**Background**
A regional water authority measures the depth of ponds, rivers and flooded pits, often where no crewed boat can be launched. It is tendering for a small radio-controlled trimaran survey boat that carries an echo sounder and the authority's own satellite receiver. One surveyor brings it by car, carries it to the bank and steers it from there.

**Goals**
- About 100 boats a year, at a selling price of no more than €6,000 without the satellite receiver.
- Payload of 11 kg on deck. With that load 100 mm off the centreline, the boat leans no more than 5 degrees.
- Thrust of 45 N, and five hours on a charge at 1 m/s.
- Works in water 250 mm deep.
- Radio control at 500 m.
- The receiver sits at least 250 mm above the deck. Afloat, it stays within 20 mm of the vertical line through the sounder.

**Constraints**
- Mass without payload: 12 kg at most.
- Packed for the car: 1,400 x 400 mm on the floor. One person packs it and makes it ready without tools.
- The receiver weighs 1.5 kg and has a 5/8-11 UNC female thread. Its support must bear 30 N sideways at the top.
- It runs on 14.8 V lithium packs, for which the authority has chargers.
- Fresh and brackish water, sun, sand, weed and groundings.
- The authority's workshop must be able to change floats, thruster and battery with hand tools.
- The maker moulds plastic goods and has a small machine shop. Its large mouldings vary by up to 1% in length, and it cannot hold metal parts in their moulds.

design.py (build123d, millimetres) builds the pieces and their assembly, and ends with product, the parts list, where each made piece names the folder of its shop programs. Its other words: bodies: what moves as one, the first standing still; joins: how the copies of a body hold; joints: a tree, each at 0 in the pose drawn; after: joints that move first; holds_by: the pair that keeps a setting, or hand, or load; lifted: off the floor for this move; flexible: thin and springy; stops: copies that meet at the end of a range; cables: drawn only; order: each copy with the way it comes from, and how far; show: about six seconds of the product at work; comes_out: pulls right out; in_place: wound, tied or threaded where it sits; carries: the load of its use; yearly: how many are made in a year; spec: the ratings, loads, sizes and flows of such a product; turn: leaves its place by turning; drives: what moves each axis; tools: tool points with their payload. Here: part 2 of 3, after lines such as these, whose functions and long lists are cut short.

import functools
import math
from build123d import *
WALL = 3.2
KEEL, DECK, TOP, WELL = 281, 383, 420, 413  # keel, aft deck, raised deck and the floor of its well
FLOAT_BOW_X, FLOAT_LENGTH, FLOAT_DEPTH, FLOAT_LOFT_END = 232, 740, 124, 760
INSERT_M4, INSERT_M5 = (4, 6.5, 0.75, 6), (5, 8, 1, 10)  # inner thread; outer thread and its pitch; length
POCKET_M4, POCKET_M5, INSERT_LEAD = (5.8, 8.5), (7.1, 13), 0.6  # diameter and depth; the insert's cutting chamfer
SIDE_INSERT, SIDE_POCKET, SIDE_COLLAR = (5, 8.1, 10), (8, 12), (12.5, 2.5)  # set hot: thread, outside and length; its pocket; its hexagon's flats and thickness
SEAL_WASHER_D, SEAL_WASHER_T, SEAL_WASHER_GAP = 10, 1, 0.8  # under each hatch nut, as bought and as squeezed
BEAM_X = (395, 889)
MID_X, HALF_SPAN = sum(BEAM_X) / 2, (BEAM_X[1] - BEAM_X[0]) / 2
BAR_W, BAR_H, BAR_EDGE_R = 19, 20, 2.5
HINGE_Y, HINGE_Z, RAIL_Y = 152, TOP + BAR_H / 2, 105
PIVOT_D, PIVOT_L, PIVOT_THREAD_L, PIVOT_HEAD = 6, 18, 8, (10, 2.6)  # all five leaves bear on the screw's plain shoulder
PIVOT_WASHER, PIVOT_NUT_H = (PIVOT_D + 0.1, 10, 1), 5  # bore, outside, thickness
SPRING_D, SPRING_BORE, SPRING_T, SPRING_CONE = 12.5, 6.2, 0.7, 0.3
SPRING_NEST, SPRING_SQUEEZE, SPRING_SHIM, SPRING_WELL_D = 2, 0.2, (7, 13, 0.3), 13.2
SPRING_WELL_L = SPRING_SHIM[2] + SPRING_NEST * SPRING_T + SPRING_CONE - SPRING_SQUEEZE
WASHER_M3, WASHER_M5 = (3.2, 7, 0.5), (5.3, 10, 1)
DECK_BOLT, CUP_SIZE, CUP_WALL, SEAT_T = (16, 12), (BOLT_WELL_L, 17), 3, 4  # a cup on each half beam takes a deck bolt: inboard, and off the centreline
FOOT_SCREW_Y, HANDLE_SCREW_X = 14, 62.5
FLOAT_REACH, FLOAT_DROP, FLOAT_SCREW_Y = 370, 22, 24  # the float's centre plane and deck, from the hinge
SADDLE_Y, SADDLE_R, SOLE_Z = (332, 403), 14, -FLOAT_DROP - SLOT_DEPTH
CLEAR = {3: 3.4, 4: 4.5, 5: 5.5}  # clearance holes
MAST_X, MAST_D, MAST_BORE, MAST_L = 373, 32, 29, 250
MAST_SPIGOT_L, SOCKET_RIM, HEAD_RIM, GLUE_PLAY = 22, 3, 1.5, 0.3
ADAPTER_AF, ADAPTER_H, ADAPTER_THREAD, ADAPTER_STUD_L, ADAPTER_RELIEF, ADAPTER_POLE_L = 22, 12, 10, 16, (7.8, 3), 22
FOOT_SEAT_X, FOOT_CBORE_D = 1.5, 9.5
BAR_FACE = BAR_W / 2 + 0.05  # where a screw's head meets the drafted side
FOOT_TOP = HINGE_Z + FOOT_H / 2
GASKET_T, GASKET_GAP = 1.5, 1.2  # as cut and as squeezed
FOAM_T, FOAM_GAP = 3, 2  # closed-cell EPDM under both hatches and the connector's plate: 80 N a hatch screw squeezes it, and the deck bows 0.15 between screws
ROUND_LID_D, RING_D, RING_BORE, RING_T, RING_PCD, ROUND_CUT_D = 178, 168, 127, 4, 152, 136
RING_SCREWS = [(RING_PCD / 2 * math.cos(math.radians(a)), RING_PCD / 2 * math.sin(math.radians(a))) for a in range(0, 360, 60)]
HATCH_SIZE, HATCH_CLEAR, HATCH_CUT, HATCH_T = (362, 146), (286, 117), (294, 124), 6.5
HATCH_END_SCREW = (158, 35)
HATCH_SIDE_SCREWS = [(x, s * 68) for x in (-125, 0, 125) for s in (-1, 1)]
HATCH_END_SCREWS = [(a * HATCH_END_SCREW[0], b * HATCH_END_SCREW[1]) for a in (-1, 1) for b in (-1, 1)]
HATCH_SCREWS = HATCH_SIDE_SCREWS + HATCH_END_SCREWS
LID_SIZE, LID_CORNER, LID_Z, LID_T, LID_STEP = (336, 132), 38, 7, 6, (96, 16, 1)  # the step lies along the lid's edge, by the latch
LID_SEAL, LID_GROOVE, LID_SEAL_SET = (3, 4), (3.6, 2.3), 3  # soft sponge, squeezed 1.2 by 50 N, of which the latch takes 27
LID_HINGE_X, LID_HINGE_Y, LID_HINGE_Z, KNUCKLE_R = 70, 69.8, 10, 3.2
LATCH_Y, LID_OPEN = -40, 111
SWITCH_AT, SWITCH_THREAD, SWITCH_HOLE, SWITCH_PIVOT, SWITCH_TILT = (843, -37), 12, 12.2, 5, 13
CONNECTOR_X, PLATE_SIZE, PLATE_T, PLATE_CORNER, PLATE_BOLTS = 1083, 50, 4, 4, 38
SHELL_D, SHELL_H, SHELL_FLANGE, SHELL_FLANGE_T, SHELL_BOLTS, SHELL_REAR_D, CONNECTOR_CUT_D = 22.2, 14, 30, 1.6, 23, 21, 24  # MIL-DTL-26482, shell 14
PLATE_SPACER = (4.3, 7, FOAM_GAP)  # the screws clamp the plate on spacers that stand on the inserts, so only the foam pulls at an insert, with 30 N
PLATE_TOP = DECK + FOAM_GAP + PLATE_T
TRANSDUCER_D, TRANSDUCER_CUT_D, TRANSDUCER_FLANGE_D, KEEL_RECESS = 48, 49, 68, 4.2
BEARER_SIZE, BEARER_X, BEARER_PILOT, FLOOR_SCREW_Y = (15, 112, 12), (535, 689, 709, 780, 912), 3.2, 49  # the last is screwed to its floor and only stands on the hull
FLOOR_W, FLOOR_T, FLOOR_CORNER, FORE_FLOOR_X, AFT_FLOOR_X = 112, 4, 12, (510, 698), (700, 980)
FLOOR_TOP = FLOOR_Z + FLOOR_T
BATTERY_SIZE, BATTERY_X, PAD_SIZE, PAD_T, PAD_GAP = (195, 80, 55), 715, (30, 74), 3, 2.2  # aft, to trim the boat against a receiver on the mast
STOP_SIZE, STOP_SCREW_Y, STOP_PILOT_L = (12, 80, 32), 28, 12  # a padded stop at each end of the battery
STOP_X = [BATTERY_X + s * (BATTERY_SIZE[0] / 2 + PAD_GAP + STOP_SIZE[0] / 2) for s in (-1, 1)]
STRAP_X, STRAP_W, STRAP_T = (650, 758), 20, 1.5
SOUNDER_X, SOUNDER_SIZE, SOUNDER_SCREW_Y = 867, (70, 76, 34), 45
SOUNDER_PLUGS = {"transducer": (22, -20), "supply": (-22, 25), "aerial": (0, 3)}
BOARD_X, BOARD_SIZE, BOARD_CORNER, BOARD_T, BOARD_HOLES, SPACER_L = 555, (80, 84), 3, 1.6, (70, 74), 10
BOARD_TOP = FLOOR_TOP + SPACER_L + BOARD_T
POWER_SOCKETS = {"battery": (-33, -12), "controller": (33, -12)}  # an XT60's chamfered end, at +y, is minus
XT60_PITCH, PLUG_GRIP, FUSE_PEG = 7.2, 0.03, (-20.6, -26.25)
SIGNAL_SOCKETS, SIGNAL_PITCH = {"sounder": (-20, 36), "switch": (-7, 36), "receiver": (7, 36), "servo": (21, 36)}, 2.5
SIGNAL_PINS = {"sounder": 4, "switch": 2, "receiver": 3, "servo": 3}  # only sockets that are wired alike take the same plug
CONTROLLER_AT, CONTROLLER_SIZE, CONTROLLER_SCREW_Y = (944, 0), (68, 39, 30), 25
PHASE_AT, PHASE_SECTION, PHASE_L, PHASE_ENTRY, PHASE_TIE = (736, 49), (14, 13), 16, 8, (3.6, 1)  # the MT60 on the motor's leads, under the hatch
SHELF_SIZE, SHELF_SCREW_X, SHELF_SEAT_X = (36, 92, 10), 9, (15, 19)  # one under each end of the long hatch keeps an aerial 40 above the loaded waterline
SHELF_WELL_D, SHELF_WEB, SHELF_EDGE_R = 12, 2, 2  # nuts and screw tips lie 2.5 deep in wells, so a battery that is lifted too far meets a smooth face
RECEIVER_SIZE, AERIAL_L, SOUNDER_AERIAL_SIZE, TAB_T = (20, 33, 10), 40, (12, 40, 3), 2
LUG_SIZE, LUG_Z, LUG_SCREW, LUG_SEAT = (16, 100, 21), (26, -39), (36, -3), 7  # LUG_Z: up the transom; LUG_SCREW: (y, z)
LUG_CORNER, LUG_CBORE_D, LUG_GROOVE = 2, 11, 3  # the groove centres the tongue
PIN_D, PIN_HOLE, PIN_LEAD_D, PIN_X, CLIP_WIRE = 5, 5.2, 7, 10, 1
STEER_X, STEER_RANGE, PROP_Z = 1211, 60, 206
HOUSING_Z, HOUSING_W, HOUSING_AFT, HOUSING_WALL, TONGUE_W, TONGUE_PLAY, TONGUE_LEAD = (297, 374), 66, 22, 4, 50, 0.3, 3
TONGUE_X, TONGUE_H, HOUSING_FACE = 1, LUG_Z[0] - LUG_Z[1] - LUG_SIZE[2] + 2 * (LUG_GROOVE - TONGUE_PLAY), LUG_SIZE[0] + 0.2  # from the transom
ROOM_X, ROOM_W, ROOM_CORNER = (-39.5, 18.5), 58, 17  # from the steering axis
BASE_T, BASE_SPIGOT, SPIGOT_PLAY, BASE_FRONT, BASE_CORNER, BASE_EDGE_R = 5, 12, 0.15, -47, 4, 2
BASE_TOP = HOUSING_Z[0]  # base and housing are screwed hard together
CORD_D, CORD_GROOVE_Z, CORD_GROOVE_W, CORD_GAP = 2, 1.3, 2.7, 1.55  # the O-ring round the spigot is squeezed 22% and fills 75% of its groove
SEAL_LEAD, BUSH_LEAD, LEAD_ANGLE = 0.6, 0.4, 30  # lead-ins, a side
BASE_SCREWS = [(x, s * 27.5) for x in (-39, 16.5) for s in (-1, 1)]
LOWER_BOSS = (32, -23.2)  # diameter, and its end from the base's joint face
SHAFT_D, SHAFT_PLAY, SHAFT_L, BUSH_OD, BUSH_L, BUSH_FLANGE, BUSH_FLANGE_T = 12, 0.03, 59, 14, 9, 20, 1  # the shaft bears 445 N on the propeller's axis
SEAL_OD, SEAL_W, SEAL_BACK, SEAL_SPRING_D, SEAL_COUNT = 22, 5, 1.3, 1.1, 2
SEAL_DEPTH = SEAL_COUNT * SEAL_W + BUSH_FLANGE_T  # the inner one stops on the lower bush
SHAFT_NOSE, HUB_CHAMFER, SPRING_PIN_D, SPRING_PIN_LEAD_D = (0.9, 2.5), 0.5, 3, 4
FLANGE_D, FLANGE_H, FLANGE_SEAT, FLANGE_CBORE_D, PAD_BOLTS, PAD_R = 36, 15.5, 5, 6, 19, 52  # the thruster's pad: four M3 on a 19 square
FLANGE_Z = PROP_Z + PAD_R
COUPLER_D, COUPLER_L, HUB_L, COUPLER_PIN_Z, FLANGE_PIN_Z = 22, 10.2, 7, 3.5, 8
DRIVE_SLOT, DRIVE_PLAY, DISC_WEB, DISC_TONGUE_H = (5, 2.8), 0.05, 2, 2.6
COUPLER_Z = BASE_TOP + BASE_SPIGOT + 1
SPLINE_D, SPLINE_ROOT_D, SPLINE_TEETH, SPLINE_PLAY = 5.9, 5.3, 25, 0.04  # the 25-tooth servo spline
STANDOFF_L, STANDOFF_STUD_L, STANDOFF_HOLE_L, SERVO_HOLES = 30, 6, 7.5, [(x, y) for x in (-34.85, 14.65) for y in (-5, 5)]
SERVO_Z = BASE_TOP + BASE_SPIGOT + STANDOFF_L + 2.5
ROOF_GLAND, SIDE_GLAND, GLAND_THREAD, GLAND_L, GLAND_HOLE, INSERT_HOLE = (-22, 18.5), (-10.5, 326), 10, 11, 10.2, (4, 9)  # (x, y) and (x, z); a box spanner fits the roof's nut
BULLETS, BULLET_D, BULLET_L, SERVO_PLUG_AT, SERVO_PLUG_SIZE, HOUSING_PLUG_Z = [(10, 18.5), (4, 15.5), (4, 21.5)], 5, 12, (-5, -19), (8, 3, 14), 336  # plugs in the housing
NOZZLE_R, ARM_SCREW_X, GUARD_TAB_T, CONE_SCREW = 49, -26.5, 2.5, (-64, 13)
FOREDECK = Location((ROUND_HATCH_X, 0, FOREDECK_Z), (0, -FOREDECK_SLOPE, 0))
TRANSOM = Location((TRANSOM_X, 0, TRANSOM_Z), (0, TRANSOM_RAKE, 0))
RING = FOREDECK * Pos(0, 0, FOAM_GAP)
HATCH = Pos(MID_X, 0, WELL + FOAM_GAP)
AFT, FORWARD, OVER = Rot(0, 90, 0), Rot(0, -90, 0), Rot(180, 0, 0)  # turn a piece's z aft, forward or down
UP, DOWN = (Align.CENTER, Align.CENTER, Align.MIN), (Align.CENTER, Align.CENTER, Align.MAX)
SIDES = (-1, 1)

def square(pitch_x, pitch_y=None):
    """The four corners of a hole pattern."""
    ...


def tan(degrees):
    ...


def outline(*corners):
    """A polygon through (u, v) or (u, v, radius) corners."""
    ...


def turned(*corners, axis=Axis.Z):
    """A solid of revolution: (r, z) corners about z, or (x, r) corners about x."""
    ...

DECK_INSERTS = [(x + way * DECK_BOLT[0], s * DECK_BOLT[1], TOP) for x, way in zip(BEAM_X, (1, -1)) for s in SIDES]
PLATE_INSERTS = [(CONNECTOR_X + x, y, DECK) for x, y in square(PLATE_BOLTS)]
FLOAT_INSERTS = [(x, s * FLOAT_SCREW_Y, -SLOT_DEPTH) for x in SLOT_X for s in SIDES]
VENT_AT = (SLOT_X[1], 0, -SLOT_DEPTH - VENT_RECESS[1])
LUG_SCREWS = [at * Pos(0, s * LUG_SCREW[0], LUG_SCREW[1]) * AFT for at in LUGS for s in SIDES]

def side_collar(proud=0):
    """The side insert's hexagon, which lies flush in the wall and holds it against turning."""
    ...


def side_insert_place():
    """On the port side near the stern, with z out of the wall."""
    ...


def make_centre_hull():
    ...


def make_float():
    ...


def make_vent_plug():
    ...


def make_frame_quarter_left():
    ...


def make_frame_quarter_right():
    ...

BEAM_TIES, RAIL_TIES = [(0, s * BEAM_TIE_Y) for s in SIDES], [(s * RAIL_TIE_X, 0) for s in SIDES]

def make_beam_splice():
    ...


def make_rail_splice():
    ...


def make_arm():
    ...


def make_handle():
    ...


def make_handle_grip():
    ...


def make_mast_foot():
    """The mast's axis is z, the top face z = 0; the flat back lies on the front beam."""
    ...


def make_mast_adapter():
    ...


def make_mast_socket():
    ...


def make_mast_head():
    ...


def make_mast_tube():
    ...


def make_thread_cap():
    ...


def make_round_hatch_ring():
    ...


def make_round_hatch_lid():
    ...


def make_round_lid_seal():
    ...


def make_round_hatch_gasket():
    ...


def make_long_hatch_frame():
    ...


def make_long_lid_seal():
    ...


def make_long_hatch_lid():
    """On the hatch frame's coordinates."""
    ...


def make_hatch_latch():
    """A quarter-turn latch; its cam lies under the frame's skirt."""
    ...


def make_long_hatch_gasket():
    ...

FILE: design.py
# ======== Deck connector and main switch ========


def make_connector_plate():
    with BuildPart() as plate:
        with BuildSketch():
            RectangleRounded(PLATE_SIZE, PLATE_SIZE, PLATE_CORNER)
            Circle(SHELL_REAR_D / 2 + 0.25, mode=Mode.SUBTRACT)
            with Locations(*square(PLATE_BOLTS)):
                Circle(CLEAR[4] / 2, mode=Mode.SUBTRACT)
            with Locations(*square(SHELL_BOLTS)):
                Circle(3 / 2, mode=Mode.SUBTRACT)  # M3
        extrude(amount=PLATE_T)
    return plate.part


def make_connector_gasket():
    with BuildPart() as gasket:
        with BuildSketch():
            RectangleRounded(PLATE_SIZE, PLATE_SIZE, PLATE_CORNER)
            Circle(CONNECTOR_CUT_D / 2, mode=Mode.SUBTRACT)
            with Locations(*square(PLATE_BOLTS)):  # they hold the spacers captive
                Circle(PLATE_SPACER[1] / 2, mode=Mode.SUBTRACT)
        extrude(amount=FOAM_T)
    return gasket.part


def make_socket_gasket():
    with BuildPart() as gasket:
        with BuildSketch():
            RectangleRounded(SHELL_FLANGE, SHELL_FLANGE, 3)
            Circle(SHELL_REAR_D / 2 + 0.25, mode=Mode.SUBTRACT)
            with Locations(*square(SHELL_BOLTS)):
                Circle(CLEAR[3] / 2, mode=Mode.SUBTRACT)
        extrude(amount=GASKET_T)
    return gasket.part


def make_deck_socket():
    with BuildPart() as socket:
        with BuildSketch():
            RectangleRounded(SHELL_FLANGE, SHELL_FLANGE, 3)
            with Locations(*square(SHELL_BOLTS)):
                Circle(1.6, mode=Mode.SUBTRACT)
        extrude(amount=SHELL_FLANGE_T)
        Cylinder(SHELL_D / 2, SHELL_H, align=UP)
        Cylinder(SHELL_REAR_D / 2, 16, align=DOWN)
        with Locations((0, 0, SHELL_H)):
            Hole(SHELL_D / 2 - 2, 9)
        with Locations(*[Rot(0, 0, a) * Pos(SHELL_D / 2, 0, SHELL_H - 3.5) * AFT for a in (0, 120, 240)]):
            Cylinder(1, 2.4)  # bayonet pins
    return socket.part


def make_cable_plug():
    """Coupling ring, backshell, cable clamp and boot, on the socket's coordinates."""
    r = SHELL_D / 2 + 0.05
    with BuildPart() as plug:
        add(turned((0, 5), (r - 2.1, 5), (r - 2.1, SHELL_H), (r, SHELL_H), (r, 5), (14.5, 5), (14.5, 23, 1), (11, 23), (11, 29), (12.5, 29), (12.5, 38), (9, 40), (9, 50), (7, 50), (6, 84), (4, 84), (4, 78), (0, 78)))
        with Locations((0, 0, 45)):
            Box(28, 8, 9)
            with Locations(*[Pos(s * 11.5, -4) * Rot(90, 0, 0) for s in SIDES]):  # the clamp's screws
                Cylinder(2.4, 2.2, align=UP)
        for a in (0, 120, 240):  # bayonet tracks
            with BuildSketch(Plane.XZ.rotated((0, 0, a - 8))):
                with Locations((r, SHELL_H - 3.5)):
                    Rectangle(3, 2.1)
            revolve(axis=Axis.Z, revolution_arc=46, mode=Mode.SUBTRACT)
            with Locations(Rot(0, 0, a + 30) * Pos(r, 0, SHELL_H - 3.5)):
                Box(3, 2.8, 7, align=DOWN, mode=Mode.SUBTRACT)
    return plug.part


def make_main_switch():
    """Its backing nut seats under the deck at z = 0."""
    with BuildPart() as switch:
        with BuildSketch():
            RegularPolygon(8, 6, major_radius=False)
        extrude(amount=-3)
        with Locations((0, 0, -3)):
            Box(29, 17.5, 20, align=DOWN)
        Cylinder(SWITCH_THREAD / 2, 9, align=UP)
        with Locations((-9.5, 0, -23), (0, 0, -23)):
            Box(0.8, 6.3, 8, align=DOWN)
        with Locations((0, 0, SWITCH_PIVOT - 4.3)):
            Cylinder(4.35, 9, align=UP, mode=Mode.SUBTRACT)
    return switch.part


def make_switch_lever():
    with BuildPart() as lever:
        Sphere(4.3)
        add(turned((0, 0), (2.2, 0), (3.2, 21, 2.8), (0, 21)))
    return lever.part


def make_switch_nut():
    with BuildPart() as nut:
        with BuildSketch():
            RegularPolygon(8, 6, major_radius=False)
        extrude(amount=4)
        Cylinder(7.5, 6, align=UP)
        Hole(SWITCH_THREAD / 2, 7)
    return nut.part


# ======== Inside the hull ========


def make_transducer():
    """The flange's upper face is z = 0."""
    return turned((0, -3), (TRANSDUCER_FLANGE_D / 2, -3, 1.5), (TRANSDUCER_FLANGE_D / 2, 0), (TRANSDUCER_D / 2, 0), (TRANSDUCER_D / 2, 36), (20, 42), (5, 42), (4, 52), (0, 52))


def make_transducer_nut():
    with BuildPart() as nut:
        Cylinder(TRANSDUCER_FLANGE_D / 2, 3, align=UP)
        with BuildSketch():
            RegularPolygon(28.5, 6, major_radius=False)
        extrude(amount=13)
        Hole(TRANSDUCER_D / 2, 14)
    return nut.part


def make_transducer_gasket():
    return make_sleeve(TRANSDUCER_CUT_D, TRANSDUCER_FLANGE_D, GASKET_T)


def make_floor_bearer():
    with BuildPart() as bearer:
        Box(*BEARER_SIZE, align=UP)
        with Locations(*[(0, s * FLOOR_SCREW_Y) for s in SIDES]):
            Hole(BEARER_PILOT / 2, BEARER_SIZE[2])  # pilots for the tapping screws
    return bearer.part


def make_battery_stop():
    with BuildPart() as stop:
        Box(*STOP_SIZE, align=UP)
        with Locations(*[(0, s * STOP_SCREW_Y) for s in SIDES]):
            Hole(BEARER_PILOT / 2, STOP_PILOT_L)  # pilots for the tapping screws
    return stop.part


STOP_SCREWS = [(x, s * STOP_SCREW_Y) for x in STOP_X for s in SIDES]
SOUNDER_SCREWS = [(SOUNDER_X, s * SOUNDER_SCREW_Y) for s in SIDES]
BOARD_SCREWS = [(BOARD_X + x, y) for x, y in square(*BOARD_HOLES)]
CONTROLLER_SCREWS = [(CONTROLLER_AT[0], CONTROLLER_AT[1] + s * CONTROLLER_SCREW_Y) for s in SIDES]
FLOOR_SCREWS = [(x, s * FLOOR_SCREW_Y) for x in BEARER_X for s in SIDES]


def floor_panel(span, holes):
    """A floor from x = 0, with the screw holes and strap slots that fall within its span."""
    within = lambda spots: [(x - span[0], y) for x, y in spots if span[0] < x < span[1]]
    with BuildPart() as floor:
        with BuildSketch():
            RectangleRounded(span[1] - span[0], FLOOR_W, FLOOR_CORNER, align=(Align.MIN, Align.CENTER))
            with Locations(*within(FLOOR_SCREWS)):  # wide, as the bearers are welded in
                Circle(CLEAR[5] / 2, mode=Mode.SUBTRACT)
            with Locations(*within(STOP_SCREWS)):
                Circle(CLEAR[4] / 2, mode=Mode.SUBTRACT)
            with Locations(*within(holes)):
                Circle(CLEAR[3] / 2, mode=Mode.SUBTRACT)
            with Locations(*within([(x, s * (BATTERY_SIZE[1] / 2 + 2)) for x in STRAP_X for s in SIDES])):
                SlotOverall(STRAP_W + 5, 4, mode=Mode.SUBTRACT)
            for spot in within([(PHASE_AT[0] - PHASE_L / 2, PHASE_AT[1] - PHASE_SECTION[0] / 2 - 1.5)]):
                with Locations(spot):
                    SlotOverall(PHASE_TIE[0] + 4, 4, mode=Mode.SUBTRACT)
        extrude(amount=FLOOR_T)
    return floor.part


def make_fore_floor():
    return floor_panel(FORE_FLOOR_X, BOARD_SCREWS)


def make_aft_floor():
    return floor_panel(AFT_FLOOR_X, SOUNDER_SCREWS + CONTROLLER_SCREWS)


def make_aerial_shelf():
    """It hangs on the two screws at one end of the long hatch, which stand on x = 0; its underside is z = 0."""
    with BuildPart() as shelf:
        with Locations((-SHELF_SCREW_X, 0)):
            Box(*SHELF_SIZE, align=(Align.MIN, Align.CENTER, Align.MIN))
        fillet(shelf.edges().filter_by(Axis.Y), SHELF_EDGE_R)
        with Locations(*[Pos(0, s * HATCH_END_SCREW[1]) * OVER for s in SIDES]):
            CounterBoreHole(CLEAR[4] / 2, SHELF_WELL_D / 2, SHELF_SIZE[2] - SHELF_WEB, SHELF_SIZE[2])
    return shelf.part


def make_battery_pad():
    with BuildPart() as pad:
        with BuildSketch():
            RectangleRounded(*PAD_SIZE, 4)
        extrude(amount=PAD_T)
    return pad.part


def make_battery():
    with BuildPart() as battery:
        Box(*BATTERY_SIZE, align=UP)
        fillet(battery.edges(), 3)
    return battery.part


def make_battery_strap():
    """Round the battery and the floor, whose underside is z = 0."""
    w, h = BATTERY_SIZE[1] / 2, FLOOR_T + PAD_GAP + BATTERY_SIZE[2]
    with BuildPart() as strap:
        with BuildSketch(Plane.YZ):
            t = STRAP_T
            add(outline((-w - t, -t, t), (w + t, -t, t), (w + t, h + t, 3 + t), (-w - t, h + t, 3 + t)))
            add(outline((-w, 0), (w, 0), (w, h, 3), (-w, h, 3)), mode=Mode.SUBTRACT)
        extrude(amount=STRAP_W / 2, both=True)
    return strap.part


def tabbed_case(size, screw_y):
    with BuildPart() as case:
        Box(*size, align=UP)
        fillet(case.edges().filter_by(Axis.Z), 3)
        with BuildSketch():
            RectangleRounded(16, 2 * screw_y + 10, 4)
            with Locations((0, -screw_y), (0, screw_y)):
                Circle(CLEAR[3] / 2, mode=Mode.SUBTRACT)
        extrude(amount=TAB_T)
    return case.part


def make_echo_sounder():
    with BuildPart() as sounder:
        add(tabbed_case(SOUNDER_SIZE, SOUNDER_SCREW_Y))
        with Locations(*[(x, y, SOUNDER_SIZE[2]) for x, y in SOUNDER_PLUGS.values()]):
            Cylinder(6, 10, align=UP)
    return sounder.part


def make_sounder_aerial():
    with BuildPart() as aerial:
        Box(*SOUNDER_AERIAL_SIZE, align=UP)
        fillet(aerial.edges().filter_by(Axis.Z), 2)
    return aerial.part


def make_speed_controller():
    with BuildPart() as controller:
        add(tabbed_case(CONTROLLER_SIZE, CONTROLLER_SCREW_Y))
        with Locations((3, 0, CONTROLLER_SIZE[2])):  # fins
            with GridLocations(1, 4.2, 1, 8):
                Box(42, 2.4, 9, align=DOWN, mode=Mode.SUBTRACT)
    return controller.part


def make_radio_receiver():
    with BuildPart() as receiver:
        Box(*RECEIVER_SIZE, align=UP)
        fillet(receiver.edges().filter_by(Axis.Z), 2)
        with Locations(*[(-6, s * 5, RECEIVER_SIZE[2]) for s in SIDES]):  # two servo plugs
            Box(2.7, 8, 8, align=UP)
        with Locations(Pos(RECEIVER_SIZE[0] / 2, 0, 5) * AFT, Pos(4, -RECEIVER_SIZE[1] / 2, 5) * Rot(90, 0, 0)):  # two wire aerials, square to each other
            Cylinder(0.6, AERIAL_L, align=UP)
    return receiver.part


def make_power_board():
    with BuildPart() as board:
        with BuildSketch():
            RectangleRounded(*BOARD_SIZE, BOARD_CORNER)
            with Locations(*square(*BOARD_HOLES)):
                Circle(3.2 / 2, mode=Mode.SUBTRACT)
            with Locations(*[(x, y + s * XT60_PITCH / 2) for x, y in POWER_SOCKETS.values() for s in SIDES]):
                Circle(4.5 / 2, mode=Mode.SUBTRACT)
            with Locations(FUSE_PEG):
                Circle(2.4 / 2, mode=Mode.SUBTRACT)
        extrude(amount=BOARD_T)
    return board.part


def xt60_outline(shrink):
    x, y = 4.1 - shrink, 7.8 - shrink
    return outline((-x, -y), (x, -y), (x, y - 2.5), (x - 2.5, y), (2.5 - x, y), (-x, y - 2.5))


def make_power_socket():
    with BuildPart() as socket:
        add(xt60_outline(0))
        extrude(amount=16)
        with BuildSketch(Plane.XY.offset(8)):
            add(xt60_outline(0.9))
        extrude(amount=8, mode=Mode.SUBTRACT)
        with Locations(*[(0, s * XT60_PITCH / 2) for s in SIDES]):
            Cylinder(2.2, 4, align=DOWN)
    return socket.part


def make_power_plug():
    with BuildPart() as plug:
        for z, shrink in ((8, 0.9 - PLUG_GRIP / 2), (16, 0)):
            with BuildSketch(Plane.XY.offset(z)):
                add(xt60_outline(shrink))
            extrude(amount=8)
    return plug.part


def make_signal_socket(pins):
    width = SIGNAL_PITCH * (pins + 1)
    with BuildPart() as socket:
        Box(width, 5.8, 7, align=UP)
        with Locations((0, 0, 2)):
            Box(width - 1.6, 4.2, 5, align=UP, mode=Mode.SUBTRACT)
            with Locations((0, 2.5)):  # keyway
                Box(1.5, 1, 5, align=UP, mode=Mode.SUBTRACT)
    return socket.part


def make_signal_plug(pins):
    with BuildPart() as plug:
        with Locations((0, 0, 2)):
            Box(SIGNAL_PITCH * (pins + 1) - 1.6 + PLUG_GRIP, 4.2 + PLUG_GRIP, 8, align=UP)
            with Locations((0, 2.4)):
                Box(1.3, 0.8, 8, align=UP)
    return plug.part


def signal_pin(name, pin):
    """Where a socket's pin stands on the board, counted from 1."""
    x, y = SIGNAL_SOCKETS[name]
    return x + SIGNAL_PITCH * (pin - (SIGNAL_PINS[name] + 1) / 2), y


def mt60_outline(shrink=0, below=0):
    """Flat below and gabled above, so that it mates one way only."""
    w, h, low = PHASE_SECTION[0] / 2 - shrink, PHASE_SECTION[1] - shrink, shrink - below
    return outline((-w, low), (w, low), (w, h - 7), (w - 4, h), (4 - w, h), (-w, h - 7))


def make_phase_socket():
    """Along x, with its mouth on x = 0 and its underside on z = 0."""
    with BuildPart() as socket:
        with BuildSketch(Plane.YZ):
            add(mt60_outline())
        extrude(amount=-PHASE_L)
        with BuildSketch(Plane.YZ):
            add(mt60_outline(1))
        extrude(amount=-PHASE_ENTRY, mode=Mode.SUBTRACT)
    return socket.part


def make_phase_plug():
    with BuildPart() as plug:
        for shrink, length in ((1 - PLUG_GRIP / 2, -PHASE_ENTRY), (0, PHASE_L - PHASE_ENTRY)):
            with BuildSketch(Plane.YZ):
                add(mt60_outline(shrink))
            extrude(amount=length)
    return plug.part


def make_phase_tie():
    """Round the socket and the floor's edge; its head is left out"""
    with BuildPart() as tie:
        with BuildSketch(Plane.YZ):
            add(mt60_outline(-PHASE_TIE[1], FLOOR_T))
            add(mt60_outline(0, FLOOR_T), mode=Mode.SUBTRACT)
        extrude(amount=PHASE_TIE[0] / 2, both=True)
    return tie.part


# ======== Transom lugs and steering unit ========


def sunk_hole(d, mouth, depth, angle=45):
    """A hole down from z = 0, with a lead-in at this angle to its axis."""
    return turned((0, 0), (mouth / 2, 0), (d / 2, (d - mouth) / 2 / tan(angle)), (d / 2, -depth), (0, -depth))


def make_transom_lug():
    """Its back lies on the transom at x = 0."""
    with BuildPart() as lug:
        Box(*LUG_SIZE, align=(Align.MIN, Align.CENTER, Align.CENTER))
        fillet(lug.edges().filter_by(Axis.X), LUG_CORNER)
        with Locations((LUG_SIZE[0] / 2, 0, -LUG_SIZE[2] / 2)):
            Box(LUG_SIZE[0], TONGUE_W + 2 * TONGUE_PLAY, LUG_GROOVE, align=UP, mode=Mode.SUBTRACT)
        with Locations(*[Pos(LUG_SIZE[0], s * LUG_SCREW[0], LUG_SCREW[1]) * AFT for s in SIDES]):
            CounterBoreHole(CLEAR[5] / 2, LUG_CBORE_D / 2, LUG_SIZE[0] - LUG_SEAT, LUG_SIZE[0])
        with Locations(Pos(PIN_X, 0, LUG_SIZE[2] / 2), Pos(PIN_X, 0, LUG_GROOVE - LUG_SIZE[2] / 2) * OVER):
            add(sunk_hole(PIN_HOLE, PIN_LEAD_D, LUG_SIZE[2] / 2), mode=Mode.SUBTRACT)
    return lug.part


def room_outline(shrink=0):
    with BuildSketch() as room:
        with Locations((sum(ROOM_X) / 2, 0)):
            RectangleRounded(ROOM_X[1] - ROOM_X[0] - 2 * shrink, ROOM_W - 2 * shrink, ROOM_CORNER - shrink)
    return room.sketch


def base_outline():
    w, r = HOUSING_W / 2, BASE_CORNER
    return outline((BASE_FRONT, -w, r), (HOUSING_AFT, -w, r), (HOUSING_AFT, w, r), (BASE_FRONT, w, r))


HOUSING_FRONT = Pos(-STEER_X, 0) * TRANSOM * Pos(HOUSING_FACE, 0, sum(LUG_Z) / 2)  # the middle of the tongue's root


def housing_tongue():
    """Its chamfers find the lugs' grooves from 3 off in any direction."""
    with BuildPart() as tongue:
        Box(HOUSING_FACE - TONGUE_X, TONGUE_W, TONGUE_H, align=(Align.MAX, Align.CENTER, Align.CENTER))
        chamfer(tongue.faces().sort_by(Axis.X)[0].edges(), TONGUE_LEAD)
        with Locations((PIN_X - HOUSING_FACE, 0, TONGUE_H / 2)):
            add(sunk_hole(PIN_HOLE, PIN_LEAD_D, TONGUE_H), mode=Mode.SUBTRACT)
    return tongue.part


def make_servo_housing():
    """About the steering axis, at the boat's heights. Its front leans on the lugs, its tongue lies between them."""
    low, top, w = *HOUSING_Z, HOUSING_W / 2
    with BuildPart() as housing:
        with Locations((HOUSING_AFT, 0, low)):
            Box(HOUSING_AFT - BASE_FRONT + 10, HOUSING_W, top - low, align=(Align.MAX, Align.CENTER, Align.MIN))
        fillet([e for e in housing.edges() if e.center().Z > low + 1 and e.center().X > BASE_FRONT], BASE_CORNER)
        split(bisect_by=Plane(HOUSING_FRONT * AFT))
        with Locations(HOUSING_FRONT):
            add(housing_tongue())
        with BuildSketch(Plane.XY.offset(low)):
            add(room_outline())
        extrude(amount=top - low - HOUSING_WALL, mode=Mode.SUBTRACT)
        chamfer(housing.faces().sort_by(Axis.Z)[0].inner_wires()[0].edges(), SEAL_LEAD, SEAL_LEAD / tan(LEAD_ANGLE), reference=housing.faces().sort_by(Axis.Z)[0])
        with Locations(Pos(SIDE_GLAND[0], w, SIDE_GLAND[1]) * Rot(-90, 0, 0), Pos(*ROOF_GLAND, top)):
            Hole(GLAND_HOLE / 2, HOUSING_WALL + 1)
        with Locations(*[(x, y, low) for x, y in BASE_SCREWS]):
            Hole(INSERT_HOLE[0] / 2, INSERT_HOLE[1])  # for heat-set inserts
    return housing.part


def make_housing_base():
    """The joint face is z = 0."""
    with BuildPart() as base:
        add(base_outline())
        extrude(amount=-BASE_T)
        fillet(base.edges().group_by(Axis.Z)[0], BASE_EDGE_R)
        add(room_outline(SPIGOT_PLAY))
        extrude(amount=BASE_SPIGOT)
        with BuildSketch(Plane.XY.offset(CORD_GROOVE_Z)):
            add(room_outline())
            add(room_outline(CORD_GAP), mode=Mode.SUBTRACT)
        extrude(amount=CORD_GROOVE_W, mode=Mode.SUBTRACT)
        top = base.faces().sort_by(Axis.Z)[-1]
        chamfer(top.edges(), SEAL_LEAD, SEAL_LEAD / tan(LEAD_ANGLE), reference=top)
        Cylinder(LOWER_BOSS[0] / 2, -LOWER_BOSS[1], align=DOWN)
        with Locations(Pos(0, 0, LOWER_BOSS[1]) * OVER):
            add(sunk_hole(SEAL_OD, SEAL_OD + 2 * SEAL_LEAD, SEAL_DEPTH, LEAD_ANGLE), mode=Mode.SUBTRACT)
        with Locations(Pos(0, 0, BASE_SPIGOT), Pos(0, 0, LOWER_BOSS[1] + SEAL_DEPTH) * OVER):  # one H7 bore for both bushes
            add(sunk_hole(BUSH_OD, BUSH_OD + 2 * BUSH_LEAD, 2 * BUSH_L, LEAD_ANGLE), mode=Mode.SUBTRACT)
        with Locations(*BASE_SCREWS):
            Hole(CLEAR[3] / 2, BASE_T)
        with Locations(*[(x, y, BASE_SPIGOT) for x, y in SERVO_HOLES]):
            Hole(3 / 2, STANDOFF_HOLE_L)  # M3
    return base.part


def make_housing_seal():
    """An O-ring, as it lies round the groove."""
    with BuildPart() as ring:
        path = room_outline(CORD_GAP / 2).wire()
        with BuildSketch(path ^ 0):
            Circle(CORD_D / 2)
        sweep(path=path)
    return ring.part


SHAFT_PIN_Z = (FLANGE_PIN_Z, COUPLER_Z + COUPLER_PIN_Z - FLANGE_Z)


def make_steering_shaft():
    """The seals go on over its foot; the cross holes are countersunk, so that no edge meets a lip."""
    r = (SHAFT_D - SHAFT_PLAY) / 2
    with BuildPart() as shaft:
        add(turned((0, 0), (r - SHAFT_NOSE[0], 0), (r, SHAFT_NOSE[1]), (r, SHAFT_L - HUB_CHAMFER), (r - HUB_CHAMFER, SHAFT_L), (0, SHAFT_L)))
        with Locations(*[Pos(0, s * r, z) * Rot(-90 * s, 0, 0) for z in SHAFT_PIN_Z for s in SIDES]):
            add(sunk_hole(SPRING_PIN_D, SPRING_PIN_LEAD_D, SHAFT_D - 1), mode=Mode.SUBTRACT)
    return shaft.part


def spline_corners(play=0):
    angles = [math.pi * k / SPLINE_TEETH for k in range(2 * SPLINE_TEETH)]
    radii = [(SPLINE_D + play) / 2, (SPLINE_ROOT_D + play) / 2] * SPLINE_TEETH
    return [(r * math.cos(a), r * math.sin(a)) for r, a in zip(radii, angles)]


def slotted_hub(length):
    """A hub of the Oldham coupling, with its slot along x in the top."""
    with BuildPart() as hub:
        Cylinder(COUPLER_D / 2, length, align=UP)
        chamfer(hub.edges().filter_by(GeomType.CIRCLE), HUB_CHAMFER)
        with Locations((0, 0, length)):
            Box(COUPLER_D + 2, *DRIVE_SLOT, align=DOWN, mode=Mode.SUBTRACT)
    return hub.part


def make_servo_coupler():
    with BuildPart() as coupler:
        add(slotted_hub(COUPLER_L))
        Hole(SHAFT_D / 2, COUPLER_L)
        with Locations(Pos(0, 0, COUPLER_PIN_Z) * Rot(90, 0, 0)):
            Hole(SPRING_PIN_D / 2, COUPLER_D)
    return coupler.part


def make_servo_hub():
    with BuildPart() as hub:
        add(slotted_hub(HUB_L))
        with BuildSketch():
            Polygon(*spline_corners(SPLINE_PLAY), align=None)
        extrude(amount=HUB_L, mode=Mode.SUBTRACT)
    return hub.part


def make_coupler_disc():
    """The web stands on z = 0, with a tongue along x below it and one along y above."""
    aside = (DRIVE_SLOT[0] - DRIVE_PLAY + COUPLER_D) / 2
    with BuildPart() as disc:
        with Locations((0, 0, -DISC_TONGUE_H)):
            Cylinder(COUPLER_D / 2, DISC_WEB + 2 * DISC_TONGUE_H, align=UP)
        with Locations(*[at * Pos(0, s * aside) for at in (OVER, Pos(0, 0, DISC_WEB) * Rot(0, 0, 90)) for s in SIDES]):
            Box(COUPLER_D + 2, COUPLER_D, DISC_TONGUE_H + 1, align=UP, mode=Mode.SUBTRACT)
    return disc.part


def make_thruster_flange():
    with BuildPart() as flange:
        Cylinder(FLANGE_D / 2, FLANGE_H, align=UP)
        chamfer(flange.edges().filter_by(GeomType.CIRCLE), HUB_CHAMFER)
        Hole(SHAFT_D / 2, FLANGE_H)
        with Locations(*[(x, y, FLANGE_H) for x, y in square(PAD_BOLTS)]):
            CounterBoreHole(CLEAR[3] / 2, FLANGE_CBORE_D / 2, FLANGE_H - FLANGE_SEAT, FLANGE_H)
        with Locations(Pos(0, 0, FLANGE_PIN_Z) * Rot(90, 0, 0)):
            Hole(SPRING_PIN_D / 2, FLANGE_D)
    return flange.part


def make_servo_case():
    """A standard 40 x 20 servo; the ears' underside is z = 0, the output points to +z."""
    with BuildPart() as case:
        with Locations((-10.1, 0, 10)):
            Box(40.4, 20, 36.7, align=DOWN)
        fillet(case.edges().filter_by(Axis.Z), 1)
        with BuildSketch():
            with Locations((-10.1, 0)):
                RectangleRounded(54.5, 20, 1.6)
            with Locations(*SERVO_HOLES):
                Circle(1.7, mode=Mode.SUBTRACT)
        extrude(amount=2.5)
        with Locations((0, 0, 10)):
            Cylinder(6.5, 1.6, align=UP)
            with Locations((-8, 0)):
                Cylinder(5, 1.6, align=UP)
        with Locations((0, 0, 11.6)):
            Hole(SPLINE_D / 2 + 0.1, 2)
    return case.part


def make_servo_output():
    with BuildPart() as output:
        with Locations((0, 0, 9.6)):
            Cylinder(SPLINE_D / 2 + 0.05, 2.2, align=UP)
        with BuildSketch(Plane.XY.offset(11.8)):
            Polygon(*spline_corners(), align=None)
        extrude(amount=3.6)
    return output.part


def make_steering_bush():
    """The flange's underside is z = 0."""
    r, out, top, end = SHAFT_D / 2 + 0.02, BUSH_OD / 2, BUSH_FLANGE_T, BUSH_FLANGE_T - BUSH_L
    return turned((r, top), (r, end), (out - 0.4, end), (out, end + 0.8), (out, 0), (BUSH_FLANGE / 2, 0), (BUSH_FLANGE / 2, top), (r, top))


def make_lip_seal():
    """Its open side, with the garter spring, is z = 0."""
    r, out, back = SHAFT_D / 2 - 0.2, SEAL_OD / 2, SEAL_W - SEAL_BACK
    with BuildPart() as seal:
        with BuildSketch(Plane.XZ):
            add(outline((r + 1.1, SEAL_W), (r + 1, back), (r, 1.5), (r + 1.1, 0.4), (r + 1.9, 0.6), (r + 1.7, back), (out - 1.5, back), (out - 1.5, 0), (out, 0), (out, SEAL_W - 0.7), (out - 0.5, SEAL_W)))
            with Locations((r + 2.1, 1.8)):
                Circle(SEAL_SPRING_D / 2)
        revolve(axis=Axis.Z)
    return seal.part


def make_penetrator(bore):
    """A potted cable penetrator with an M10 thread; its sealing face is z = 0."""
    with BuildPart() as penetrator:
        with BuildSketch():
            RegularPolygon(7, 6, major_radius=False)
        extrude(amount=6)
        Cylinder(GLAND_THREAD / 2, GLAND_L, align=DOWN)
        Hole(6.5 / 2, GLAND_L)
        with Locations((0, 0, 6)):
            Hole(bore / 2 + 0.1, 5)
    return penetrator.part

def make_penetrator_nut():
    with BuildPart() as nut:
        with BuildSketch():
            RegularPolygon(7, 6, major_radius=False)
        extrude(amount=5)
        Hole(GLAND_THREAD / 2, 5)
    return nut.part


def make_bullet_socket():
    """A 3.5 mm bullet connector in its sleeve, with its mouth on z = 0; it passes through a penetrator's hole."""
    return turned((0, -BULLET_L), (BULLET_D / 2, -BULLET_L), (BULLET_D / 2, 0), (1.75, 0), (1.75, -7), (0, -7))


def make_bullet_plug():
    r = 1.75 + PLUG_GRIP / 2
    return turned((0, -7), (r - 0.5, -7), (r, -6.5), (r, 0), (BULLET_D / 2, 0), (BULLET_D / 2, BULLET_L - 4), (0, BULLET_L - 4))


def servo_plug_outline(grow=0):
    """Two chamfered corners are its key."""
    x, y = SERVO_PLUG_SIZE[0] / 2 + grow, SERVO_PLUG_SIZE[1] / 2 + grow
    return outline((-x, -y), (x, -y), (x, y - 0.8), (x - 0.8, y), (0.8 - x, y), (-x, y - 0.8))


def make_servo_socket():
    with BuildPart() as socket:
        add(servo_plug_outline(0.8))
        extrude(amount=-SERVO_PLUG_SIZE[2] - 2)
        add(servo_plug_outline())
        extrude(amount=-SERVO_PLUG_SIZE[2] / 2, mode=Mode.SUBTRACT)
    return socket.part


def make_servo_plug():
    with BuildPart() as plug:
        add(servo_plug_outline(PLUG_GRIP / 2))
        extrude(amount=SERVO_PLUG_SIZE[2] / 2, both=True)
    return plug.part


PIN_GRIP = LUG_Z[0] - LUG_Z[1] + LUG_SIZE[2]


def make_release_pin():
    """A hitch pin with a T-handle, whose underside is z = 0."""
    r = PIN_D / 2
    with BuildPart() as pin:
        add(turned((0, -PIN_GRIP - 6), (r - 0.7, -PIN_GRIP - 6), (r, -PIN_GRIP - 5.3), (r, 0), (0, 0)))
        with BuildSketch(Plane.YZ):
            add(outline((-9, 0), (9, 0), (9, 8), (14, 10, 1), (14, 14, 2), (-14, 14, 2), (-14, 10, 1), (-9, 8)))
        extrude(amount=6, both=True)
        with Locations(Pos(0, 0, -PIN_GRIP - CLIP_WIRE) * Rot(90, 0, 0)):
            Hole(CLIP_WIRE / 2 + 0.2, PIN_D)
    return pin.part


def make_release_clip():
    """An R-clip: its straight leg passes through the pin, its waved leg springs over it."""
    r = (PIN_D + CLIP_WIRE) / 2
    with BuildPart() as clip:
        with BuildLine() as wire:
            FilletPolyline((0, -6), (0, 18), (7, 18), (7, 12), (1.3, 5), (r + 0.4, 0), (2.2, -3), (5, -7), radius=2.2)
        with BuildSketch(wire.line ^ 0):
            Circle(CLIP_WIRE / 2)
        sweep()
    return clip.part


# ---- The bought thruster, about its propeller's axis (x) where the steering axis crosses it.
QUARTERS = (0, 90, 180, 270)
ARM_SCREWS = [Rot(a, 0, 0) * Pos(ARM_SCREW_X, 0, NOZZLE_R + GUARD_TAB_T) for a in QUARTERS]
CONE_SCREWS = [Pos(CONE_SCREW[0], s * CONE_SCREW[1]) * FORWARD for s in SIDES]


def thruster_arms():
    with BuildPart() as arms:
        for a in QUARTERS:
            with BuildSketch(Plane.XZ.rotated((a, 0, 0))):
                Polygon((-39, 19), (-25, 19), (-23, 42), (-31, 42), align=None)
            extrude(amount=1.8, both=True)
            with Locations(Rot(a, 0, 0) * Pos(ARM_SCREW_X - 1, 0, 38.8)):
                Box(11, 8, 6.6, align=UP)
    return arms.part


def make_thruster_nozzle():
    with BuildPart() as nozzle:
        add(turned((-32, 44, 1.5), (-22, 39, 12), (8, 39, 30), (18, 42.5), (18, 45, 1), (7, 46.5), (6, NOZZLE_R, 0.8), (-32, NOZZLE_R, 2), axis=Axis.X))
        with BuildSketch(Plane.XY.offset(PAD_R)):
            RectangleRounded(29, 29, 6)
        extrude(amount=-10)
        add(turned((1, 0), (1, 20.5), (9, 20.5, 16), (24, 11, 30), (34, 0), axis=Axis.X))  # tail cone on four struts
        with Locations(*[Rot(a + 45, 0, 0) * Pos(10, 0, 16) for a in QUARTERS]):
            Box(10, 2.5, 26, align=UP)
        add(thruster_arms(), mode=Mode.SUBTRACT)
        with Locations(*ARM_SCREWS):
            Hole(CLEAR[3] / 2, 8)
        with Locations(*[(x, y, PAD_R) for x, y in square(PAD_BOLTS)]):
            Hole(3 / 2, 7)  # M3
    return nozzle.part


def make_thruster_base():
    with BuildPart() as base:
        add(turned((-40, 20.5), (-40, 17.5), (-33, 17.5), (-33, 4), (-29, 4), (-29, 3), (-12, 3), (-12, 4), (-8, 4), (-8, 5.5), (-29, 5.5), (-29, 17.5), (-24, 17.5), (-24, 20.5), axis=Axis.X))
        add(thruster_arms())
        with Locations(*[Pos(-40, s * CONE_SCREW[1]) * AFT for s in SIDES]):  # for the nose cone's screws
            Cylinder(3.5, 7, align=UP)
            Hole(3 / 2, 7)
        with Locations(*ARM_SCREWS):
            Hole(3 / 2, 14)  # M3
    return base.part


def make_thruster_nose_cone():
    with BuildPart() as cone:
        add(turned((-40, 17.5), (-40, 20.5), (-61, 20.5, 30), (-78, 8, 14), (-82, 0), (-62, 0), (-56, 17.5), axis=Axis.X))
        with Locations(*CONE_SCREWS):  # screw wells
            Cylinder(3, 25, align=UP, mode=Mode.SUBTRACT)
            Hole(CLEAR[3] / 2, 10)
    return cone.part


def make_thruster_stator():
    with BuildPart() as stator:
        with BuildSketch(Plane.YZ.offset(-22)):
            Circle(13.5)
            with PolarLocations(12, 12):
                Rectangle(6, 1.4, mode=Mode.SUBTRACT)
            Circle(5.5, mode=Mode.SUBTRACT)
        extrude(amount=13)
    return stator.part


def make_thruster_rotor():
    with BuildPart() as rotor:
        add(turned((-39, 0), (-39, 2.47), (-8, 2.47), (-8, 5), (-6, 5), (-6, 16), (-23, 16), (-23, 18), (-3, 18), (-3, 0), axis=Axis.X))
        with BuildSketch(Plane.YZ.offset(-22)):  # fourteen magnets
            with PolarLocations(15.2, 14):
                Rectangle(2.4, 5)
        extrude(amount=13)
    return rotor.part


def make_thruster_bearing():
    return make_sleeve(5, 8, 4)


def make_thruster_collar():
    return make_sleeve(4.94, 10, 5)


def make_propeller():
    with BuildPart() as blade:
        for r, chord, pitch in ((15, 16, 50), (27, 26, 34), (36.5, 19, 26)):
            with BuildSketch(Plane.XY.offset(r)):
                with Locations(Pos(-12.5, 0) * Rot(0, 0, pitch)):
                    add(outline((0, -chord / 2), (0.8, -chord / 4), (0.8, chord / 4), (0, chord / 2), (-0.8, chord / 4), (-0.8, -chord / 4)))
        loft()
    with BuildPart() as propeller:
        add(turned((-23, 0), (-23, 20.5), (0, 20.5), (0, 0), axis=Axis.X))
        for a in (60, 180, 300):
            with Locations(Rot(a, 0, 0)):
                add(blade.part)
        add(turned((-24, 0), (-24, 18), (-3, 18), (-3, 0), axis=Axis.X), mode=Mode.SUBTRACT)  # slides over the rotor
    return propeller.part


def make_weed_guard():
    with BuildPart() as guard:
        add(turned((-53, 46), (-52, NOZZLE_R + GUARD_TAB_T, 3), (-42, NOZZLE_R + GUARD_TAB_T), (-42, NOZZLE_R - 1), axis=Axis.X))
        for x, r in ((-58, 35), (-62, 22)):
            add(turned((x, r), (x, r + 2), (x + 8, r + 2), (x + 8, r), axis=Axis.X))
        for a in range(15, 360, 30):  # bars
            with BuildSketch(Plane.XZ.rotated((a, 0, 0))):
                Polygon((-61, 23), (-55, 23), (-44, NOZZLE_R), (-51, NOZZLE_R), align=None)
            extrude(amount=1, both=True)
        for a in QUARTERS:  # tabs that lie on the nozzle
            with Locations(Rot(a, 0, 0) * Pos(-44, 0, NOZZLE_R)):
                Box(23, 10, GUARD_TAB_T, align=(Align.MIN, Align.CENTER, Align.MIN))
        with Locations(*ARM_SCREWS):
            Hole(CLEAR[3] / 2, GUARD_TAB_T + 1)
    return guard.part


# ======== Standard parts. A screw's origin is under its head, or on top of a countersunk one; its shank points to -z. ========


def make_sleeve(bore, outside, length):
    with BuildPart() as sleeve:
        Cylinder(outside / 2, length, align=UP)
        Hole(bore / 2, length)
    return sleeve.part


@functools.cache
def make_screw(head, d, length):
    r, tip = d / 2, 0.12 * d
    key = {3: 2, 4: 2.5, 5: 3}[d] if head != "cap" else {3: 2.5, 5: 4}[d]
    crown = {
        "cap": [(r, 0), ({3: 2.75, 5: 4.25}.get(d), 0), ({3: 2.75, 5: 4.25}.get(d), d, 0.1 * d), (0, d)],
        "button": [(r, 0), (0.95 * d, 0), (0.95 * d, 0.1 * d), (0.7 * d, 0.42 * d), (0.4 * d, 0.55 * d), (0, 0.55 * d)],
        "countersunk": [(r, -0.62 * d), (1.12 * d, 0), (0, 0)],
    }[head]
    with BuildPart() as screw:
        add(turned((0, -length), (r - tip, -length), (r, tip - length), *crown))
        with BuildSketch(Plane.XY.offset(crown[-1][1])):
            RegularPolygon(key / 2, 6, major_radius=False)
        extrude(amount=-0.4 * d, mode=Mode.SUBTRACT)
    return screw.part


def make_pivot_screw():
    """A low-head shoulder screw with an M5 end."""
    r, tip, (head, high) = PIVOT_D / 2, -PIVOT_L - PIVOT_THREAD_L, PIVOT_HEAD
    with BuildPart() as screw:
        add(turned((0, tip), (2, tip), (2.5, tip + 0.5), (2.5, -PIVOT_L), (r - 0.3, -PIVOT_L), (r, 0.3 - PIVOT_L), (r, 0), (head / 2, 0), (head / 2, high, 2), (0, high)))
        with BuildSketch(Plane.XY.offset(high)):
            RegularPolygon(3 / 2, 6, major_radius=False)
        extrude(amount=-2, mode=Mode.SUBTRACT)
    return screw.part


def make_tapping_screw():
    with BuildPart() as screw:
        add(turned((0, -13), (0.4, -13), (2.1, -9.6), (2.1, 0), (4, 0), (4, 2), (2.6, 3.4), (0, 3.4)))
        with Locations(Pos(0, 0, 3.4), Pos(0, 0, 3.4) * Rot(0, 0, 90)):
            Box(4.2, 1, 3.6, mode=Mode.SUBTRACT)
    return screw.part


@functools.cache
def make_locknut(d, flange=0):
    flats, body, height = {3: (5.5, 2.4, 4), 4: (7, 3.2, 5), 5: (8, 3.2, PIVOT_NUT_H)}[d]
    with BuildPart() as nut:
        with BuildSketch():
            RegularPolygon(flats / 2, 6, major_radius=False)
        extrude(amount=body)
        Cylinder(0.46 * flats, height, align=UP)
        if flange:
            Cylinder(flange / 2, 0.8, align=UP)
        Hole(d / 2, height)
    return nut.part


@functools.cache
def make_tapping_insert(size):
    """Its face on z = 0; the cutting slot in its chamfered end is not drawn"""
    d, outside, _, length = size
    return turned((d / 2, 0), (d / 2, -length), (outside / 2 - INSERT_LEAD, -length), (outside / 2, INSERT_LEAD - length), (outside / 2, 0))


def make_side_insert():
    """Its face on z = 0; the barbs round its body are not drawn"""
    d, outside, length = SIDE_INSERT
    with BuildPart() as insert:
        add(turned((0, 0), (0, -length), (outside / 2 - INSERT_LEAD, -length), (outside / 2, INSERT_LEAD - length), (outside / 2, 0)))
        add(side_collar())
        Hole(d / 2, length)
    return insert.part


def make_disc_spring():
    """At its free height; the pivot's locknut sets how far the stack is squeezed."""
    return turned((SPRING_D / 2, 0), (SPRING_D / 2, SPRING_T), (SPRING_BORE / 2, SPRING_T + SPRING_CONE), (SPRING_BORE / 2, SPRING_CONE))


def make_heat_set_insert():
    with BuildPart() as insert:
        Cylinder(4 / 2, 5, align=DOWN)
        Hole(3 / 2, 5)
    return insert.part


def make_seal_washer():
    return make_sleeve(4, SEAL_WASHER_D, SEAL_WASHER_T)


def make_board_spacer():
    with BuildPart() as spacer:
        with BuildSketch():
            RegularPolygon(2.75, 6, major_radius=False)
        extrude(amount=SPACER_L)
        Hole(3 / 2, SPACER_L)
    return spacer.part


def make_standoff():
    with BuildPart() as standoff:
        with BuildSketch():
            RegularPolygon(2.75, 6, major_radius=False, rotation=30)
        extrude(amount=STANDOFF_L)
        Cylinder(3 / 2, STANDOFF_STUD_L, align=DOWN)
        with Locations((0, 0, STANDOFF_L)):
            Hole(3 / 2, 8)
    return standoff.part


def make_spring_pin(length):
    return make_sleeve(1.8, SPRING_PIN_D, length)


def make_hinge_pin():
    with BuildPart() as pin:
        Cylinder(3 / 2, 30, align=UP)
        chamfer(pin.edges().filter_by(GeomType.CIRCLE), 0.3)
    return pin.part


# ======== Where the copies stand ========

FOLDS = {s: Location((0, s * HINGE_Y, HINGE_Z), (-90 * s, 0, 0)) for s in SIDES}  # the arms hang straight down
ARMS = [FOLDS[s] * Pos(x, 0) * Rot(0, 0, 90 - 90 * s) for s in SIDES for x in BEAM_X]
FLOATS = [FOLDS[s] * Pos(FLOAT_BOW_X, s * FLOAT_REACH, -FLOAT_DROP) for s in SIDES]
BEAMS = [Pos(BEAM_X[0], 0, HINGE_Z), Pos(BEAM_X[1], 0, HINGE_Z) * Rot(0, 0, 180)]
RAILS = [Pos(MID_X, s * RAIL_Y, HINGE_Z) for s in SIDES]
KNUCKLES = [Pos(x, s * HINGE_Y, HINGE_Z) * outward for s in SIDES for x, outward in zip(BEAM_X, (FORWARD, AFT))]
PIVOT_HEADS, PIVOT_TAILS = [at * Pos(0, 0, BAR_W / 2) for at in KNUCKLES], [at * OVER * Pos(0, 0, BAR_W / 2) for at in KNUCKLES]
SPRING_WELLS = [at * Pos(0, 0, -SPRING_WELL_L) for at in PIVOT_HEADS + PIVOT_TAILS]
DISCS = [Pos(0, 0, SPRING_SHIM[2] + k * SPRING_T - SPRING_SQUEEZE / 2) for k in range(SPRING_NEST)]
FLOAT_BOLTS = [at * Pos(0, FLOAT_REACH + s * FLOAT_SCREW_Y, SOLE_Z + SEAT_T) for at in ARMS for s in SIDES]
DECK_BOLTS, LUG_BOLTS = [Pos(x, y, z + SEAT_T) for x, y, z in DECK_INSERTS], [at * Pos(0, 0, LUG_SEAT) for at in LUG_SCREWS]
TIES = [at * Pos(x, y, BAR_H / 2) for places, spots in ((BEAMS, BEAM_TIES), (RAILS, RAIL_TIES)) for at in places for x, y in spots]
MAST = Pos(MAST_X, 0, FOOT_TOP + ADAPTER_H)
MAST_TOP = MAST * Pos(0, 0, SOCKET_RIM + MAST_L)
PLATE = Pos(CONNECTOR_X, 0, PLATE_TOP)
SOCKET = PLATE * Pos(0, 0, GASKET_GAP)
SWITCH = Pos(*SWITCH_AT, WELL - WALL)
BOARD = Pos(BOARD_X, 0, BOARD_TOP)
STEERING = Pos(STEER_X, 0)
ROOF_ENTRY = STEERING * Pos(*ROOF_GLAND, HOUSING_Z[1])
SIDE_ENTRY = STEERING * Pos(SIDE_GLAND[0], HOUSING_W / 2, SIDE_GLAND[1]) * Rot(-90, 0, 0)
SERVO = STEERING * Pos(0, 0, SERVO_Z) * OVER
BASE_BOLTS = [STEERING * Pos(x, y, BASE_TOP - BASE_T) * OVER for x, y in BASE_SCREWS]
DISC_Z = COUPLER_Z + COUPLER_L
BULLET_PAIRS = [STEERING * Pos(x, y, HOUSING_PLUG_Z) * OVER for x, y in BULLETS]
SERVO_PAIR = STEERING * Pos(*SERVO_PLUG_AT, HOUSING_PLUG_Z) * OVER
SQUEEZE, FOAM_SQUEEZE = Pos(0, 0, (GASKET_GAP - GASKET_T) / 2), Pos(0, 0, (FOAM_GAP - FOAM_T) / 2)
WASHER_SQUEEZE, WASHER_TOP = Pos(0, 0, (SEAL_WASHER_GAP - SEAL_WASHER_T) / 2), Pos(0, 0, SEAL_WASHER_GAP)
HATCH_NUTS = [FOREDECK * Pos(x, y, -WALL) * OVER for x, y in RING_SCREWS] + [Pos(MID_X + x, y, WELL - WALL) * OVER for x, y in HATCH_SIDE_SCREWS]
SHELF_NUTS = [Pos(MID_X + x, y, WELL - WALL) * OVER for x, y in HATCH_END_SCREWS]
SHELVES = [Pos(MID_X + s * HATCH_END_SCREW[0], 0, WELL - WALL - SEAL_WASHER_GAP - SHELF_SIZE[2]) * Rot(0, 0, 90 - 90 * s) for s in SIDES]
RECEIVER, SOUNDER_AERIAL = (at * Pos(x, 0) * OVER for at, x in zip(SHELVES, SHELF_SEAT_X))
SOUNDER, CONTROLLER, PHASES = Pos(SOUNDER_X, 0, FLOOR_TOP), Pos(*CONTROLLER_AT, FLOOR_TOP), Pos(*PHASE_AT, FLOOR_TOP)
STOP_PADS = [Pos(x, 0, FLOOR_TOP + STOP_SIZE[2] / 2) * inward * Pos(0, 0, STOP_SIZE[0] / 2) for x, inward in zip(STOP_X, (AFT, FORWARD))]
LID_HINGE = HATCH * Pos(0, LID_HINGE_Y, LID_HINGE_Z)
CASE_SCREWS = SOUNDER_SCREWS + CONTROLLER_SCREWS

if __name__ == "__main__":
    float_shell, arm, quarter_left, quarter_right = make_float(), make_arm(), make_frame_quarter_left(), make_frame_quarter_right()
    handle, grip, lug, bearer, strap = make_handle(), make_handle_grip(), make_transom_lug(), make_floor_bearer(), make_battery_strap()
    pad, disc, shim, washer = make_battery_pad(), make_disc_spring(), make_sleeve(*SPRING_SHIM), make_sleeve(*WASHER_M5)
    assembly = Compound(children=[
        Location() * make_centre_hull(),  # Centre hull-1
        *[Pos(*at) * make_tapping_insert(INSERT_M5) for at in DECK_INSERTS],  # Insert M5
        *[Pos(*at) * make_tapping_insert(INSERT_M4) for at in PLATE_INSERTS],  # Insert M4
        side_insert_place() * make_side_insert(),  # Side insert-1
        *[at * float_shell for at in FLOATS],  # Float
        *[at * Pos(*spot) * make_tapping_insert(INSERT_M5) for at in FLOATS for spot in FLOAT_INSERTS],  # Insert M5
        *[at * make_tapping_insert(INSERT_M5) for at in LUG_SCREWS],  # Insert M5
        *[at * Pos(*VENT_AT) * make_vent_plug() for at in FLOATS],  # Vent plug
        *[at * arm for at in ARMS],  # Arm
        *[at * washer for at in FLOAT_BOLTS + DECK_BOLTS + LUG_BOLTS],  # Washer M5
        *[at * Pos(0, 0, WASHER_M5[2]) * make_screw("cap", 5, 12) for at in FLOAT_BOLTS + DECK_BOLTS],  # Cap screw M5x12
        *[at * quarter_left for at in BEAMS],  # Frame quarter left
        *[at * quarter_right for at in BEAMS],  # Frame quarter right
        *[at * make_beam_splice() for at in BEAMS],  # Beam splice
        *[at * make_rail_splice() for at in RAILS],  # Rail splice
        *[at * Pos(0, 0, BAR_H / 2) * handle for at in RAILS],  # Handle
        *[at * Pos(0, 0, BAR_H / 2) * grip for at in RAILS],  # Handle grip
        *[at * Pos(s * HANDLE_SCREW_X, 0, -BAR_H / 2) * OVER * make_screw("button", 5, 30) for at in RAILS for s in SIDES],  # Button screw M5x30
        *[at * make_screw("countersunk", 4, 12) for at in TIES],  # Tie screw
        *[BEAMS[1] * Pos(-BAR_FACE, s * FOOT_SCREW_Y) * FORWARD * make_screw("button", 5, 12) for s in SIDES],  # Splice screw
        *[at * make_pivot_screw() for at in PIVOT_HEADS],  # Pivot screw
        *[at * shim for at in SPRING_WELLS],  # Pivot shim
        *[at * seat * disc for seat in DISCS for at in SPRING_WELLS],  # Disc spring
        *[at * make_sleeve(*PIVOT_WASHER) for at in PIVOT_TAILS],  # Pivot washer
        *[at * Pos(0, 0, PIVOT_WASHER[2]) * make_locknut(5) for at in PIVOT_TAILS],  # Pivot nut
        Pos(MAST_X, 0, FOOT_TOP) * make_mast_foot(),  # Mast foot-1
        *[Pos(MAST_X + FOOT_SEAT_X, s * FOOT_SCREW_Y, HINGE_Z) * FORWARD * make_screw("cap", 5, 25) for s in SIDES],  # Foot screw
        Pos(MAST_X, 0, FOOT_TOP) * make_mast_adapter(),  # Mast adapter-1
        MAST * make_mast_socket(),  # Mast socket-1
        MAST * Pos(0, 0, SOCKET_RIM) * make_mast_tube(),  # Mast tube-1
        MAST_TOP * make_mast_head(),  # Mast head-1
        MAST_TOP * Pos(0, 0, HEAD_RIM) * make_thread_cap(),  # Thread cap-1
        FOREDECK * FOAM_SQUEEZE * make_round_hatch_gasket(),  # Round hatch gasket-1
        RING * make_round_hatch_ring(),  # Round hatch ring-1
        RING * make_round_hatch_lid(),  # Round hatch lid-1
        RING * Pos(0, 0, RING_T - 0.3) * make_round_lid_seal(),  # Round lid seal-1
        *[RING * Pos(x, y, RING_T) * make_screw("countersunk", 4, 16) for x, y in RING_SCREWS],  # Ring screw
        Pos(MID_X, 0, WELL) * FOAM_SQUEEZE * make_long_hatch_gasket(),  # Long hatch gasket-1
        HATCH * make_long_hatch_frame(),  # Long hatch frame-1
        HATCH * Pos(0, 0, (HATCH_T - LID_GROOVE[1] + LID_Z - LID_SEAL[1]) / 2) * make_long_lid_seal(),  # Long lid seal-1
        HATCH * make_long_hatch_lid(),  # Long hatch lid-1
        HATCH * Pos(0, LATCH_Y) * make_hatch_latch(),  # Hatch latch-1
        *[LID_HINGE * Pos(s * LID_HINGE_X - 15, 0) * AFT * make_hinge_pin() for s in SIDES],  # Lid hinge pin
        *[HATCH * Pos(x, y, HATCH_T) * make_screw("countersunk", 4, 20) for x, y in HATCH_SCREWS],  # Hatch screw
        *[at * WASHER_SQUEEZE * make_seal_washer() for at in HATCH_NUTS + SHELF_NUTS],  # Hatch nut seal
        *[at * WASHER_TOP * make_locknut(4, SEAL_WASHER_D) for at in HATCH_NUTS],  # Hatch nut
        *[at * WASHER_TOP * Pos(0, 0, SHELF_WEB) * make_locknut(4, SEAL_WASHER_D) for at in SHELF_NUTS],  # Hatch nut
        *[at * make_aerial_shelf() for at in SHELVES],  # Aerial shelf
        RECEIVER * make_radio_receiver(),  # Radio receiver-1
        SOUNDER_AERIAL * make_sounder_aerial(),  # Sounder aerial-1
        SWITCH * make_main_switch(),  # Main switch-1
